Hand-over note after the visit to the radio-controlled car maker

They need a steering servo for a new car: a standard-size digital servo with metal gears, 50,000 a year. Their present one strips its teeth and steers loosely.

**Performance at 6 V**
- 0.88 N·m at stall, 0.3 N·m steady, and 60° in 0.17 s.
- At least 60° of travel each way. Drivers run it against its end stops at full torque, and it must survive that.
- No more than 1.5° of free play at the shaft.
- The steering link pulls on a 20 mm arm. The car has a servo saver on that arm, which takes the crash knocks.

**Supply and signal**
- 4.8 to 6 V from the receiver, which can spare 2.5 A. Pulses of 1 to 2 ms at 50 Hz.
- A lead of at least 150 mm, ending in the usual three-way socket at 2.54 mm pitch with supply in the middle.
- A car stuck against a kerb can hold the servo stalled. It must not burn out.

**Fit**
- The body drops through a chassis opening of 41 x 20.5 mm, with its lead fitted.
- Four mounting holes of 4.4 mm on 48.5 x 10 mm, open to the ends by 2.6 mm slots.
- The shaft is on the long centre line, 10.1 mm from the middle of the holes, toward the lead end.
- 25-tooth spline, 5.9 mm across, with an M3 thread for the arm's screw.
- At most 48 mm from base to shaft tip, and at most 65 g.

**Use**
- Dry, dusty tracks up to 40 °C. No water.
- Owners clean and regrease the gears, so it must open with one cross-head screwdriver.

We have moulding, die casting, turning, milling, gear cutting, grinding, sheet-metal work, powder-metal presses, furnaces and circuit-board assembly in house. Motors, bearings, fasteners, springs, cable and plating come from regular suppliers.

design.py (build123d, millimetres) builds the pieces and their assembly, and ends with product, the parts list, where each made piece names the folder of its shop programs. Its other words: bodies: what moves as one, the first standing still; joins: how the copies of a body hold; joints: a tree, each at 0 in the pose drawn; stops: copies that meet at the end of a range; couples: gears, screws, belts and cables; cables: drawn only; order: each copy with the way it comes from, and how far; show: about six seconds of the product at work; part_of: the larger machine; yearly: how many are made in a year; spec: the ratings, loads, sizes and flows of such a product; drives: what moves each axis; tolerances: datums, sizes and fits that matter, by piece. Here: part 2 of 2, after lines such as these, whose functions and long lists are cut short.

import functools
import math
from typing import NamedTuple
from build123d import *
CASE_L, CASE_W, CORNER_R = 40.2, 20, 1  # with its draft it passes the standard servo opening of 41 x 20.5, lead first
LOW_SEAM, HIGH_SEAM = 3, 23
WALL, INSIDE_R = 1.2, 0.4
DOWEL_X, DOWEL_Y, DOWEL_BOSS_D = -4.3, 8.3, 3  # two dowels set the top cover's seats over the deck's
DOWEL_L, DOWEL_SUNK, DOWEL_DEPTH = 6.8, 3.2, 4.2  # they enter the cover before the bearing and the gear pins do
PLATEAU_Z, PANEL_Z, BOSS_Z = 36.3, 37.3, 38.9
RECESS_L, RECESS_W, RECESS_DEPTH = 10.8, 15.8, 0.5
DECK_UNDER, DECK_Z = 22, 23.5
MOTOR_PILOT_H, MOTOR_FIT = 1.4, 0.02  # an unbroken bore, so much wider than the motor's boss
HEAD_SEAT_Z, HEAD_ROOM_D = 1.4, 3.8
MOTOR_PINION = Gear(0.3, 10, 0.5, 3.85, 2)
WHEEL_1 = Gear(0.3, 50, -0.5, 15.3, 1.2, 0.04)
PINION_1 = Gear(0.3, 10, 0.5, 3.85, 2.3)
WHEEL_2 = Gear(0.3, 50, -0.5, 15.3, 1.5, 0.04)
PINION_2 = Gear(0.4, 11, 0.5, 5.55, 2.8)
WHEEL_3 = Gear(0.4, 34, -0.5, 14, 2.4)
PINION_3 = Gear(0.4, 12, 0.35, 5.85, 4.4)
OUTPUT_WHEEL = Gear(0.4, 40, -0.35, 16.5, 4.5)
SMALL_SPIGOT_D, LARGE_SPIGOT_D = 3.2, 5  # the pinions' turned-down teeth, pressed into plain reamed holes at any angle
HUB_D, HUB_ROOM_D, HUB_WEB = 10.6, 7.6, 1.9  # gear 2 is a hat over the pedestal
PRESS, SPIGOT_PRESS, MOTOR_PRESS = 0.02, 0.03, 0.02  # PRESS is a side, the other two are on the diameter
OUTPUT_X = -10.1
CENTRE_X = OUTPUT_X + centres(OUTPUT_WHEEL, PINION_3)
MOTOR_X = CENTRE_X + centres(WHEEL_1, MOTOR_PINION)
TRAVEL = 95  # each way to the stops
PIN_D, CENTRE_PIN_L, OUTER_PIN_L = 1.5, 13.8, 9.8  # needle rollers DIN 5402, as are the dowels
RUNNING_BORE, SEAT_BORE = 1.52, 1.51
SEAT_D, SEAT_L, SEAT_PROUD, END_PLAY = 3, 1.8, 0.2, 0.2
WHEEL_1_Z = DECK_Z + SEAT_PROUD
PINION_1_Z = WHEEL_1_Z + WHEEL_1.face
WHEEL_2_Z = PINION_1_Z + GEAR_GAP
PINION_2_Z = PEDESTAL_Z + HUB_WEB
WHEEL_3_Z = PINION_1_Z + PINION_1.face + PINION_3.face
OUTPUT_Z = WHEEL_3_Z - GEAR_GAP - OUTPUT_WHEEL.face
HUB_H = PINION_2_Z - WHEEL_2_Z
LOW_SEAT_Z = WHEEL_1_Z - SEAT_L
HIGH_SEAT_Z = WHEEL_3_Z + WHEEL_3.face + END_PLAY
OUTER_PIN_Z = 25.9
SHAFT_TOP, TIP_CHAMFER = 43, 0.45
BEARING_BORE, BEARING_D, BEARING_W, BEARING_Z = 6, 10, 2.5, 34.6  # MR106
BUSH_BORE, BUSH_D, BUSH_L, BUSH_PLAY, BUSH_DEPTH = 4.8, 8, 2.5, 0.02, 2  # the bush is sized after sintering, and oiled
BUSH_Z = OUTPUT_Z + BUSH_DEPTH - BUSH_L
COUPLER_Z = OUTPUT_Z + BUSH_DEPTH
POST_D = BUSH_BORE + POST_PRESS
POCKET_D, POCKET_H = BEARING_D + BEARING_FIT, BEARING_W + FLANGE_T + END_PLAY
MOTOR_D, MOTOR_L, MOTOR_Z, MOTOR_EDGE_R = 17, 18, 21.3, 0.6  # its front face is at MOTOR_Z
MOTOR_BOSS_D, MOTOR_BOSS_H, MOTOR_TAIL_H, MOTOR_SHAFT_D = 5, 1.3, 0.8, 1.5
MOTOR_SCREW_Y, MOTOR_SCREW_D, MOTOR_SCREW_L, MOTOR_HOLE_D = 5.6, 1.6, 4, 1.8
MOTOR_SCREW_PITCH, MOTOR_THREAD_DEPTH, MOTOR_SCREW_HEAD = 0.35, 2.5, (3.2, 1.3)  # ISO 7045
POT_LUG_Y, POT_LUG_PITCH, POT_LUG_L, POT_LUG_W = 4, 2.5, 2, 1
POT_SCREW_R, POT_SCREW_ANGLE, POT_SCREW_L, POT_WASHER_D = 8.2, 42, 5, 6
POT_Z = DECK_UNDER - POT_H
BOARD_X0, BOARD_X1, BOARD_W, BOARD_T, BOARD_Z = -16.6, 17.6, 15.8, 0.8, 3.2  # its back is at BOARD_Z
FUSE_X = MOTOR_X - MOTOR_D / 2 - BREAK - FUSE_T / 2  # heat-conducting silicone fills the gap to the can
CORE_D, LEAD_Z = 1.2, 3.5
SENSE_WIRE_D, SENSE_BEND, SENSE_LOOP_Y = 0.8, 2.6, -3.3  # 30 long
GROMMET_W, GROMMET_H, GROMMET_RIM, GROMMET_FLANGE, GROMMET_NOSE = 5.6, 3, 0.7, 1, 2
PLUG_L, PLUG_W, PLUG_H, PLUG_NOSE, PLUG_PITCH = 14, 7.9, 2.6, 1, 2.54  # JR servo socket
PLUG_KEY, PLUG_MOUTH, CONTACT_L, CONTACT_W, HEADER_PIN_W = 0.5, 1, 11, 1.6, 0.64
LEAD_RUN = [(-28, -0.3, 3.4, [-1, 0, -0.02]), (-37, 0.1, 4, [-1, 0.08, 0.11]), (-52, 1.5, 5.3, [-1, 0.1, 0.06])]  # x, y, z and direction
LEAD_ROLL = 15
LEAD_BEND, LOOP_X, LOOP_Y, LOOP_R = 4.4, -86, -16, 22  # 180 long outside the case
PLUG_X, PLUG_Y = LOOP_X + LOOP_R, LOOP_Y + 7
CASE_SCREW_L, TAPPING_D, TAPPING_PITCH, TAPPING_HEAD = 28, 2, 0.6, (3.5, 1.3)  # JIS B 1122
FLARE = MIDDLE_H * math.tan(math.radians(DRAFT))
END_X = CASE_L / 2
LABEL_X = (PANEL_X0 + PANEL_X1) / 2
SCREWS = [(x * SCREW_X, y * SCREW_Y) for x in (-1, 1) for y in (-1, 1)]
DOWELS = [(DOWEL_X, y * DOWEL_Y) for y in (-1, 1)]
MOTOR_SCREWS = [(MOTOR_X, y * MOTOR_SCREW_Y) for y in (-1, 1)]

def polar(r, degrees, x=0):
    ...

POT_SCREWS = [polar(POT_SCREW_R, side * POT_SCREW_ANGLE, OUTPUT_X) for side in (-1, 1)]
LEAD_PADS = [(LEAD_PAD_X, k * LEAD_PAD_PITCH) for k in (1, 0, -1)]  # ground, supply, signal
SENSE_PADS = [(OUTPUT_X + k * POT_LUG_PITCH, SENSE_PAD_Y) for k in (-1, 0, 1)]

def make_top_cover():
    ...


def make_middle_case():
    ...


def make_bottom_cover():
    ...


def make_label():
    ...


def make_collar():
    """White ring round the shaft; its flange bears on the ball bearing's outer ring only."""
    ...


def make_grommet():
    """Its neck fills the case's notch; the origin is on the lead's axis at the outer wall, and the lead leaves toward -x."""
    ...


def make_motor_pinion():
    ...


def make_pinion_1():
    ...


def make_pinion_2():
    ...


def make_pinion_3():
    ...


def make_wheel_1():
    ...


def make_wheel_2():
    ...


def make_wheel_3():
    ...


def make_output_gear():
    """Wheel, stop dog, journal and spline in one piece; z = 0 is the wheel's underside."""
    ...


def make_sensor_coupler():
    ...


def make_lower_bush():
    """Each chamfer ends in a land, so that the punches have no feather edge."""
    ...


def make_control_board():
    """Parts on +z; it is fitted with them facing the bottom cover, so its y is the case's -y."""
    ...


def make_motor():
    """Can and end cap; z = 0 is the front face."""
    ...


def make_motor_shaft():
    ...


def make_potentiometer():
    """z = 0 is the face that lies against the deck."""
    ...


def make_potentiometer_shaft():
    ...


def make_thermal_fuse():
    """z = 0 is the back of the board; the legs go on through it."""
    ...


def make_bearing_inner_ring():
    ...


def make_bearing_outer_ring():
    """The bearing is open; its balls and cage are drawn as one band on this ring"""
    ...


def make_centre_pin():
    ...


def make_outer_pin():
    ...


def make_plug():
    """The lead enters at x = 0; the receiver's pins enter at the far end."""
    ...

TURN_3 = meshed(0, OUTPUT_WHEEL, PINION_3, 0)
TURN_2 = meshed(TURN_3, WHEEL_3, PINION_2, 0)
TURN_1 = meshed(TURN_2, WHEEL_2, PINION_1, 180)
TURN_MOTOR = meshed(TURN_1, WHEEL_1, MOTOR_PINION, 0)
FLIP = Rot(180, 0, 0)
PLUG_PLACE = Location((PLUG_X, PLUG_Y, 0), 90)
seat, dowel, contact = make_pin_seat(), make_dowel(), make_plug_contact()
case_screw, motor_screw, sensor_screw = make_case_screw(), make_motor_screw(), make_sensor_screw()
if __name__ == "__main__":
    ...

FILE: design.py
    assembly = Compound(children=[
        Location((0, 0, 0)) * make_middle_case(),  # Middle case-1
        Location((0, 0, 0)) * make_top_cover(),  # Top cover-1
        Location((0, 0, 0)) * make_bottom_cover(),  # Bottom cover-1
        Location((LABEL_X, 0, PANEL_Z - RECESS_DEPTH)) * make_label(),  # Label-1
        *[Location((x, y, HEAD_SEAT_Z)) * FLIP * case_screw for x, y in SCREWS],  # Case screw
        *[Location((x, y, HIGH_SEAM - DOWEL_SUNK)) * dowel for x, y in DOWELS],  # Dowel
        Location((OUTPUT_X, 0, OUTPUT_Z)) * make_output_gear(),  # Output gear-1
        Location((OUTPUT_X, 0, COUPLER_Z)) * make_sensor_coupler(),  # Sensor coupler-1
        Location((OUTPUT_X, 0, BUSH_Z)) * make_lower_bush(),  # Lower bush-1
        Location((OUTPUT_X, 0, BEARING_Z)) * make_bearing_inner_ring(),  # Bearing inner ring-1
        Location((OUTPUT_X, 0, BEARING_Z)) * make_bearing_outer_ring(),  # Bearing outer ring-1
        Location((OUTPUT_X, 0, BEARING_Z + BEARING_W)) * make_collar(),  # Collar-1
        Location((CENTRE_X, 0, LOW_SEAT_Z)) * seat,  # Pin seat-1
        Location((CENTRE_X, 0, HIGH_SEAT_Z)) * seat,  # Pin seat-2
        Location((MOTOR_X, 0, HIGH_SEAT_Z)) * seat,  # Pin seat-3
        Location((CENTRE_X, 0, LOW_SEAT_Z)) * make_centre_pin(),  # Centre pin-1
        Location((MOTOR_X, 0, OUTER_PIN_Z)) * make_outer_pin(),  # Outer pin-1
        Location((CENTRE_X, 0, WHEEL_1_Z), TURN_1) * make_wheel_1(),  # First wheel-1
        Location((CENTRE_X, 0, PINION_1_Z), TURN_1) * make_pinion_1(),  # First pinion-1
        Location((MOTOR_X, 0, WHEEL_2_Z), TURN_2) * make_wheel_2(),  # Second wheel-1
        Location((MOTOR_X, 0, PINION_2_Z), TURN_2) * make_pinion_2(),  # Second pinion-1
        Location((CENTRE_X, 0, WHEEL_3_Z + WHEEL_3.face), TURN_3) * FLIP * make_wheel_3(),  # Third wheel-1
        Location((CENTRE_X, 0, WHEEL_3_Z), TURN_3) * FLIP * make_pinion_3(),  # Third pinion-1
        Location((MOTOR_X, 0, MOTOR_Z)) * make_motor(),  # Motor-1
        Location((MOTOR_X, 0, MOTOR_Z)) * make_motor_shaft(),  # Motor shaft-1
        Location((MOTOR_X, 0, PINION_1_Z - MOTOR_PINION.face), TURN_MOTOR) * make_motor_pinion(),  # Motor pinion-1
        *[Location((x, y, DECK_Z)) * motor_screw for x, y in MOTOR_SCREWS],  # Motor screw, thread lock
        Location((OUTPUT_X, 0, DECK_UNDER)) * make_potentiometer(),  # Potentiometer-1
        Location((OUTPUT_X, 0, DECK_UNDER)) * make_potentiometer_shaft(),  # Potentiometer shaft-1
        *[Location((x, y, POT_Z)) * FLIP * sensor_screw for x, y in POT_SCREWS],  # Sensor screw
        Location((0, 0, BOARD_Z)) * FLIP * make_control_board(),  # Control board-1
        Location((FUSE_X, 0, BOARD_Z)) * make_thermal_fuse(),  # Thermal fuse-1
        Location((-END_X - FLARE, 0, LEAD_Z)) * make_grommet(),  # Grommet-1
        PLUG_PLACE * make_plug(),  # Plug-1
        *[PLUG_PLACE * Location((PLUG_L - PLUG_NOSE, k * PLUG_PITCH, PLUG_H / 2)) * contact for k in (-1, 0, 1)],  # Plug contact
    ])


def lead_core(k, pad):
    """One core of the lead, from its pad over the board, through the grommet, to its contact; k is 1 on the far side."""
    y, r, out, back = k * CORE_D, LOOP_R + k * CORE_D, [-1, 0, 0], [0, 1, 0]
    across, drop = polar(y, LEAD_ROLL)
    way = [([*pad, BOARD_Z], [0, 0, 1]),
           ([pad[0] - LEAD_BEND, (pad[1] + y) / 2, BOARD_Z + LEAD_BEND], out),
           ([BOARD_X0 + CORE_D, y, BOARD_Z + CORE_D], [-1, 0, -0.6]),
           ([-END_X + WALL + GROMMET_FLANGE / 2, y, LEAD_Z], out),
           ([-END_X - GROMMET_FLANGE - GROMMET_NOSE, y, LEAD_Z], out),
           *[([x, side + across, z - drop], heading) for x, side, z, heading in LEAD_RUN],
           ([LOOP_X, LOOP_Y + r, LEAD_RUN[-1][2]], out),
           ([LOOP_X - r, LOOP_Y, LEAD_Z], [0, -1, -0.1]),
           ([LOOP_X, LOOP_Y - r, PLUG_H / 2], [1, 0, 0]),
           ([LOOP_X + r, LOOP_Y, PLUG_H / 2], back),
           ([PLUG_X + k * PLUG_PITCH, PLUG_Y, PLUG_H / 2], back),
           ([PLUG_X + k * PLUG_PITCH, PLUG_Y + PLUG_L - PLUG_NOSE - CONTACT_L, PLUG_H / 2], back)]
    return [["case", *point] for point in way]


def sense_wire(pad):
    """From its lug to its pad, in a loop that lets the board come out of the case."""
    x, z, down, near, far = pad[0], POT_Z - POT_LUG_L - SENSE_BEND, [0, 0, -1], [0, -1, 0], [0, 1, 0]
    aside, drop = polar(SENSE_BEND, 40)
    way = [([x, POT_LUG_Y, z + SENSE_BEND], down),
           ([x, POT_LUG_Y - SENSE_BEND, z], near),
           ([x, SENSE_LOOP_Y, z], near),
           ([x - aside, SENSE_LOOP_Y - SENSE_BEND, z - drop], [-aside, 0, -drop]),
           ([x - 2 * aside, SENSE_LOOP_Y, z - 2 * drop], far),
           ([x - 2 * aside, 0, z - 2 * drop], far),
           ([*pad, BOARD_Z], down)]
    return [["case", *point] for point in way]


def tapping(length):
    return [{"male": True, "d": TAPPING_D, "pitch": -TAPPING_PITCH, "from": [0, 0, 0], "to": [0, 0, -length]}]


def axis(name, x, z, **more):
    return {"name": name, "type": "hinge", "on": "case", "moves": name, "at": [x, 0, z], "axis": [0, 0, 1], **more}


def mesh(follows, drive, small, large, between):
    return {"follows": follows, "drive": drive, "ratio": -large.teeth / small.teeth, "between": between}


def put(*copies, way=1, travel=20):
    return {"put": list(copies), "from": [0, 0, way], "travel": travel}


def true_to(zone, *places, **more):
    """Round features that are held to a position within a zone of this diameter."""
    return {"features": [{"at": at, "d": d, "position": zone} for *at, d in places], **more}


def pinion_sizes(spigot_d):
    """As hardened: the bore keeps its play on the pin, and the spigot its press."""
    return {"features": [{"at": [0, 0, 1], "d": RUNNING_BORE, "size": [0, 0.02]}, {"at": [0, 0, -0.5], "d": spigot_d, "size": [-0.012, 0.012]}]}


def copies(name, count):
    return [f"{name}-{k + 1}" for k in range(count)]


ON_SEAM, ON_MOTOR_PILOT = [MOTOR_X, (CASE_W - WALL) / 2, HIGH_SEAM], [MOTOR_X + (MOTOR_BOSS_D + MOTOR_FIT) / 2, 0, MOTOR_Z + MOTOR_PILOT_H / 4]
CASE = {"material": "PA6-GF30", "finish": "#323234 plastic"}
BRASS = {"material": "brass C360", "finish": "brass"}
STEEL = {"material": "case-hardening steel 16MnCr5", "finish": "steel"}
MOTOR = "brushed DC motor 17 x 18, 6 V, 15600 rpm, stall 5.5 mN m at 2 A"
POT = "servo potentiometer 5k, 12 mm, 220 degrees"
BEARING = "ball bearing MR106 6 x 10 x 2.5"
TOUGH = {"material": "alloy steel 42CrMo4", "finish": "steel"}  # bar as sold, quenched and tempered to 30 HRC
ROLLER = {"material": "bearing steel 100Cr6", "finish": "steel"}

product = {
    "name": "Digital metal-gear RC servo",
    "yearly": 50000,
    "pieces": {
        "Top cover": {"folder": "top_cover", **CASE},
        "Middle case": {"folder": "middle_case", **CASE},
        "Bottom cover": {"folder": "bottom_cover", **CASE},
        "Label": {"folder": "label", "material": "PET", "finish": "#3f8fd6 plastic"},
        "Collar": {"folder": "collar", "material": "acetal (POM)", "finish": "#e2e8da plastic"},
        "Sensor coupler": {"folder": "sensor_coupler", "material": "acetal (POM)", "finish": "#e2e8da plastic"},
        "Grommet": {"folder": "grommet", "material": "rubber NBR", "finish": "black rubber"},
        "Output gear": {"folder": "output_gear", "material": "stainless steel 420", "finish": "stainless steel"},
        "First wheel": {"folder": "first_wheel", **BRASS},
        "Second wheel": {"folder": "second_wheel", **BRASS},
        "Third wheel": {"folder": "third_wheel", **TOUGH},
        "First pinion": {"folder": "first_pinion", **STEEL},
        "Second pinion": {"folder": "second_pinion", **STEEL},
        "Third pinion": {"folder": "third_pinion", **STEEL},
        "Motor pinion": {"folder": "motor_pinion", **TOUGH},
        "Pin seat": {"folder": "pin_seat", **BRASS},
        "Lower bush": {"folder": "lower_bush", "material": "sintered bronze", "finish": "bronze"},
        "Control board": {"folder": "control_board", "material": "FR4", "finish": "green plastic"},
        "Motor": {"bought": MOTOR, "material": "steel", "finish": "zinc steel", "grams": 17.7,
                  "threads": [{"male": False, "d": MOTOR_SCREW_D, "pitch": MOTOR_SCREW_PITCH, "from": [0, y, 0], "to": [0, y, -MOTOR_THREAD_DEPTH]} for _, y in MOTOR_SCREWS]},
        "Motor shaft": {"bought": MOTOR, "material": "steel", "finish": "steel", "grams": 0.3},
        "Potentiometer": {"bought": POT, "material": "PBT-GF30", "finish": "dark green plastic", "grams": 1.5},
        "Potentiometer shaft": {"bought": POT, "material": "brass", "finish": "brass", "grams": 0.5},
        "Thermal fuse": {"bought": "thermal fuse 115 C, 3 A, radial, 6 x 6 x 2.5", "material": "PBT-GF30", "finish": "white plastic", "grams": 0.2},
        "Bearing inner ring": {"bought": BEARING, **ROLLER, "grams": 0.2},
        "Bearing outer ring": {"bought": BEARING, **ROLLER, "grams": 0.4},
        "Centre pin": {"bought": "hardened needle roller DIN 5402 1.5 x 13.8", **ROLLER, "grams": 0.19},
        "Outer pin": {"bought": "hardened needle roller DIN 5402 1.5 x 9.8", **ROLLER, "grams": 0.14},
        "Dowel": {"bought": "hardened needle roller DIN 5402 1.5 x 6.8", **ROLLER, "grams": 0.09},
        "Case screw": {"bought": "pan-head tapping screw JIS B 1122 2 x 28", "material": "steel", "finish": "blackened steel", "grams": 0.7, "threads": tapping(CASE_SCREW_L)},
        "Sensor screw": {"bought": "washer-head tapping screw 2 x 5, washer 6", "material": "steel", "finish": "zinc steel", "grams": 0.2, "threads": tapping(POT_SCREW_L)},
        "Motor screw, thread lock": {"bought": "ISO7045 M1.6x4"},
        "Plug": {"bought": "JR servo socket housing, 3 ways at 2.54", "material": "PA6", "finish": "black plastic", "grams": 0.3},
        "Plug contact": {"bought": "crimp socket contact 2.54, 3 A", "material": "phosphor bronze", "finish": "gold", "grams": 0.08},
    },
    # The inner ring is a close push fit, and counts as fast to the output
    "bodies": {
        "case": ["Middle case-1"],
        "output": ["Output gear-1", "Sensor coupler-1", "Bearing inner ring-1", "Potentiometer shaft-1"],
        "third gear": ["Third wheel-1", "Third pinion-1"],
        "second gear": ["Second wheel-1", "Second pinion-1"],
        "first gear": ["First wheel-1", "First pinion-1"],
        "rotor": ["Motor shaft-1", "Motor pinion-1"],
    },
    "joins": [
        ["First wheel-1", "First pinion-1", "press"],
        ["Second wheel-1", "Second pinion-1", "press"],
        ["Third wheel-1", "Third pinion-1", "press"],
        ["Motor pinion-1", "Motor shaft-1", "press"],
        ["Sensor coupler-1", "Output gear-1", "press"],
        ["Potentiometer shaft-1", "Sensor coupler-1", "press"],
        ["Lower bush-1", "Middle case-1", "press"],
        ["Pin seat-1", "Middle case-1", "press"],
        ["Pin seat-2", "Top cover-1", "press"],
        ["Pin seat-3", "Top cover-1", "press"],
        ["Control board-1", "Motor-1", "solder"],
        ["Thermal fuse-1", "Control board-1", "solder"],
        ["Label-1", "Top cover-1", "glue"],
        *[[contact, "Plug-1", "snap"] for contact in copies("Plug contact", 3)],
    ],
    "joints": [
        axis("output", OUTPUT_X, BEARING_Z, range=[-TRAVEL, TRAVEL]),
        axis("third gear", CENTRE_X, WHEEL_3_Z),
        axis("second gear", MOTOR_X, PINION_2_Z),
        axis("first gear", CENTRE_X, PINION_1_Z),
        axis("rotor", MOTOR_X, MOTOR_Z),
    ],
    "stops": [{"joint": "output", "at": end, "between": ["Output gear-1", "Top cover-1"]} for end in (-TRAVEL, TRAVEL)],
    "couples": [
        mesh("third gear", "output", PINION_3, OUTPUT_WHEEL, ["Third pinion-1", "Output gear-1"]),
        mesh("second gear", "third gear", PINION_2, WHEEL_3, ["Second pinion-1", "Third wheel-1"]),
        mesh("first gear", "second gear", PINION_1, WHEEL_2, ["First pinion-1", "Second wheel-1"]),
        mesh("rotor", "first gear", MOTOR_PINION, WHEEL_1, ["Motor pinion-1", "First wheel-1"]),
    ],
    # At stall the bridge passes 1.92 A: 5.27 mN m x 258 x 0.65 gives 0.88 N m, and a third of that lasts. 15600 rpm / 258 is 360 degrees a second.
    # Lost motion at the spline is 0.4 degrees in the teeth, and 1 with the play of pins and bush; the sensor follows the output without play.
    "drives": [{"joint": "output", "by": ["Motor-1", "Motor shaft-1"], "rated": 0.3, "peak": 0.88, "speed": 360, "brake": False}],
    # Rails: VIN, 4.8 to 6 V and 2 A at stall, from the receiver by the red and black cores, through the thermal fuse; 3.3 V, 10 mA, from the board's regulator.
    # Motor: the board's four-MOSFET bridge on VIN, through the motor's two soldered tabs. Before a reversal the controller shorts it to a stop.
    # Potentiometer: 3.3 V, ground and wiper by three wires, read by the controller's ADC.
    # Command: the white core, 1 to 2 ms at 50 Hz, to the controller's capture input. No brake and no stop button: cutting VIN stops the drive.
    # Thermistor: on the board beside a motor tab, read by the ADC. Over 70 C, or after 2 s of stall, the controller cuts the drive to a third: 1.2 W.
    # The controller is flashed and centred through four pads that face the bottom cover; its firmware is left out
    # The lead is one flat ribbon, soldered to the board and crimped to its contacts; it is drawn as three cores
    "cables": [
        *[{"d": CORE_D, "finish": colour, "through": lead_core(k, pad)} for k, pad, colour in zip((1, 0, -1), LEAD_PADS, ("black plastic", "#e8402f plastic", "white plastic"))],
        *[{"d": SENSE_WIRE_D, "finish": colour, "through": sense_wire(pad)} for pad, colour in zip(SENSE_PADS, ("red plastic", "yellow plastic", "black plastic"))],
    ],
    "order": [
        # From above, on the motor, which stands in a nest
        put("Motor-1", "Motor shaft-1"),
        put("Motor pinion-1"),
        {"group": "first gear", "steps": [put("First wheel-1"), put("First pinion-1")]},
        {"group": "deck", "steps": [put("Middle case-1"), put("Pin seat-1", "Lower bush-1"), {"put": ["@first gear"], "from": [0, -1, 0], "travel": 25},
                                    put("Centre pin-1", "Outer pin-1", *copies("Dowel", 2))]},
        put("@deck", travel=30),
        put(*copies("Motor screw, thread lock", 2)),
        {"group": "second gear", "steps": [put("Second wheel-1"), put("Second pinion-1")]},
        put("@second gear"),
        {"group": "output", "steps": [put("Output gear-1"), put("Sensor coupler-1", way=-1)]},
        put("@output"),
        {"group": "third gear", "steps": [put("Third wheel-1"), put("Third pinion-1", way=-1)]},
        put("@third gear"),  # teeth and pins are then greased; the grease is not listed as a piece
        put("Bearing inner ring-1", "Bearing outer ring-1"),
        put("Collar-1"),
        {"group": "cover", "steps": [put("Top cover-1"), put("Pin seat-2", "Pin seat-3", way=-1)]},
        put("@cover", travel=25),
        put("Label-1"),
        # The gears are now shut in, and the case is turned over once, to stand on its top cover
        put("Potentiometer-1", "Potentiometer shaft-1", way=-1, travel=35),
        put(*copies("Sensor screw", 2), way=-1, travel=25),
        {"group": "board", "steps": [put("Control board-1"), put("Thermal fuse-1")]},  # the fuse then gets its silicone, which is not listed as a piece
        put("@board", way=-1),  # then soldered, flashed and centred
        put("Grommet-1", way=-1),  # threaded on the lead before that is soldered, it goes in with the board
        put("Bottom cover-1", way=-1),
        put(*copies("Case screw", 4), way=-1, travel=35),
        {"group": "plug", "steps": [put("Plug-1"), {"put": copies("Plug contact", 3), "from": [0, -1, 0], "travel": 20}]},
        put("@plug"),
    ],
    "show": [{"move": {"output": 60}, "seconds": 1}, {"move": {"output": -60}, "seconds": 1.3}, {"move": {"output": 90}, "seconds": 1.3},
             {"move": {"output": -90}, "seconds": 1.6}, {"move": {"output": 0}, "seconds": 1}],
    "tolerances": {
        "Middle case": true_to(0.03, (OUTPUT_X, 0, BUSH_Z + 1, POST_D), (CENTRE_X, 0, LOW_SEAT_Z + 1, SEAT_D), (MOTOR_X, 0, OUTER_PIN_Z + 1, PIN_D),
                               *[(x, y, HIGH_SEAM - 1, PIN_D) for x, y in DOWELS], datums=[ON_SEAM, ON_MOTOR_PILOT, [DOWEL_X + PIN_D / 2, DOWEL_Y, HIGH_SEAM - DOWEL_SUNK + 0.5]]),
        "Top cover": true_to(0.03, (OUTPUT_X, 0, BEARING_Z + 1, POCKET_D), (CENTRE_X, 0, HIGH_SEAT_Z + 1, SEAT_D), (MOTOR_X, 0, HIGH_SEAT_Z + 1, SEAT_D),
                             *[(x, y, HIGH_SEAM + 1, PIN_D) for x, y in DOWELS], datums=[ON_SEAM, *[[x + PIN_D / 2, y, HIGH_SEAM + 1] for x, y in DOWELS]]),
        "Lower bush": {"features": [{"at": [0, 0, BUSH_L / 2], "d": BUSH_D - BUSH_PLAY, "size": "h7"}, {"at": [0, 0, BUSH_L / 2], "d": BUSH_BORE, "size": "H7"}]},
        "First pinion": pinion_sizes(SMALL_SPIGOT_D),
        "Second pinion": pinion_sizes(LARGE_SPIGOT_D),
        "Third pinion": pinion_sizes(LARGE_SPIGOT_D),
        "First wheel": true_to(0.02, (0, 0, WHEEL_1.face / 2, SMALL_SPIGOT_D - SPIGOT_PRESS)),
        "Second wheel": true_to(0.02, (0, 0, HUB_H - HUB_WEB / 2, LARGE_SPIGOT_D - SPIGOT_PRESS)),
        "Third wheel": true_to(0.02, (0, 0, WHEEL_3.face / 2, LARGE_SPIGOT_D - SPIGOT_PRESS)),
    },
    "part_of": "radio-controlled car",
    "spec": {"grams": 60,
             "size": [None, None, SHAFT_TOP], "volts": 6, "watts": 12,
             "loads": [{"joint": "output", "newton_metres": 0.88}]},
}
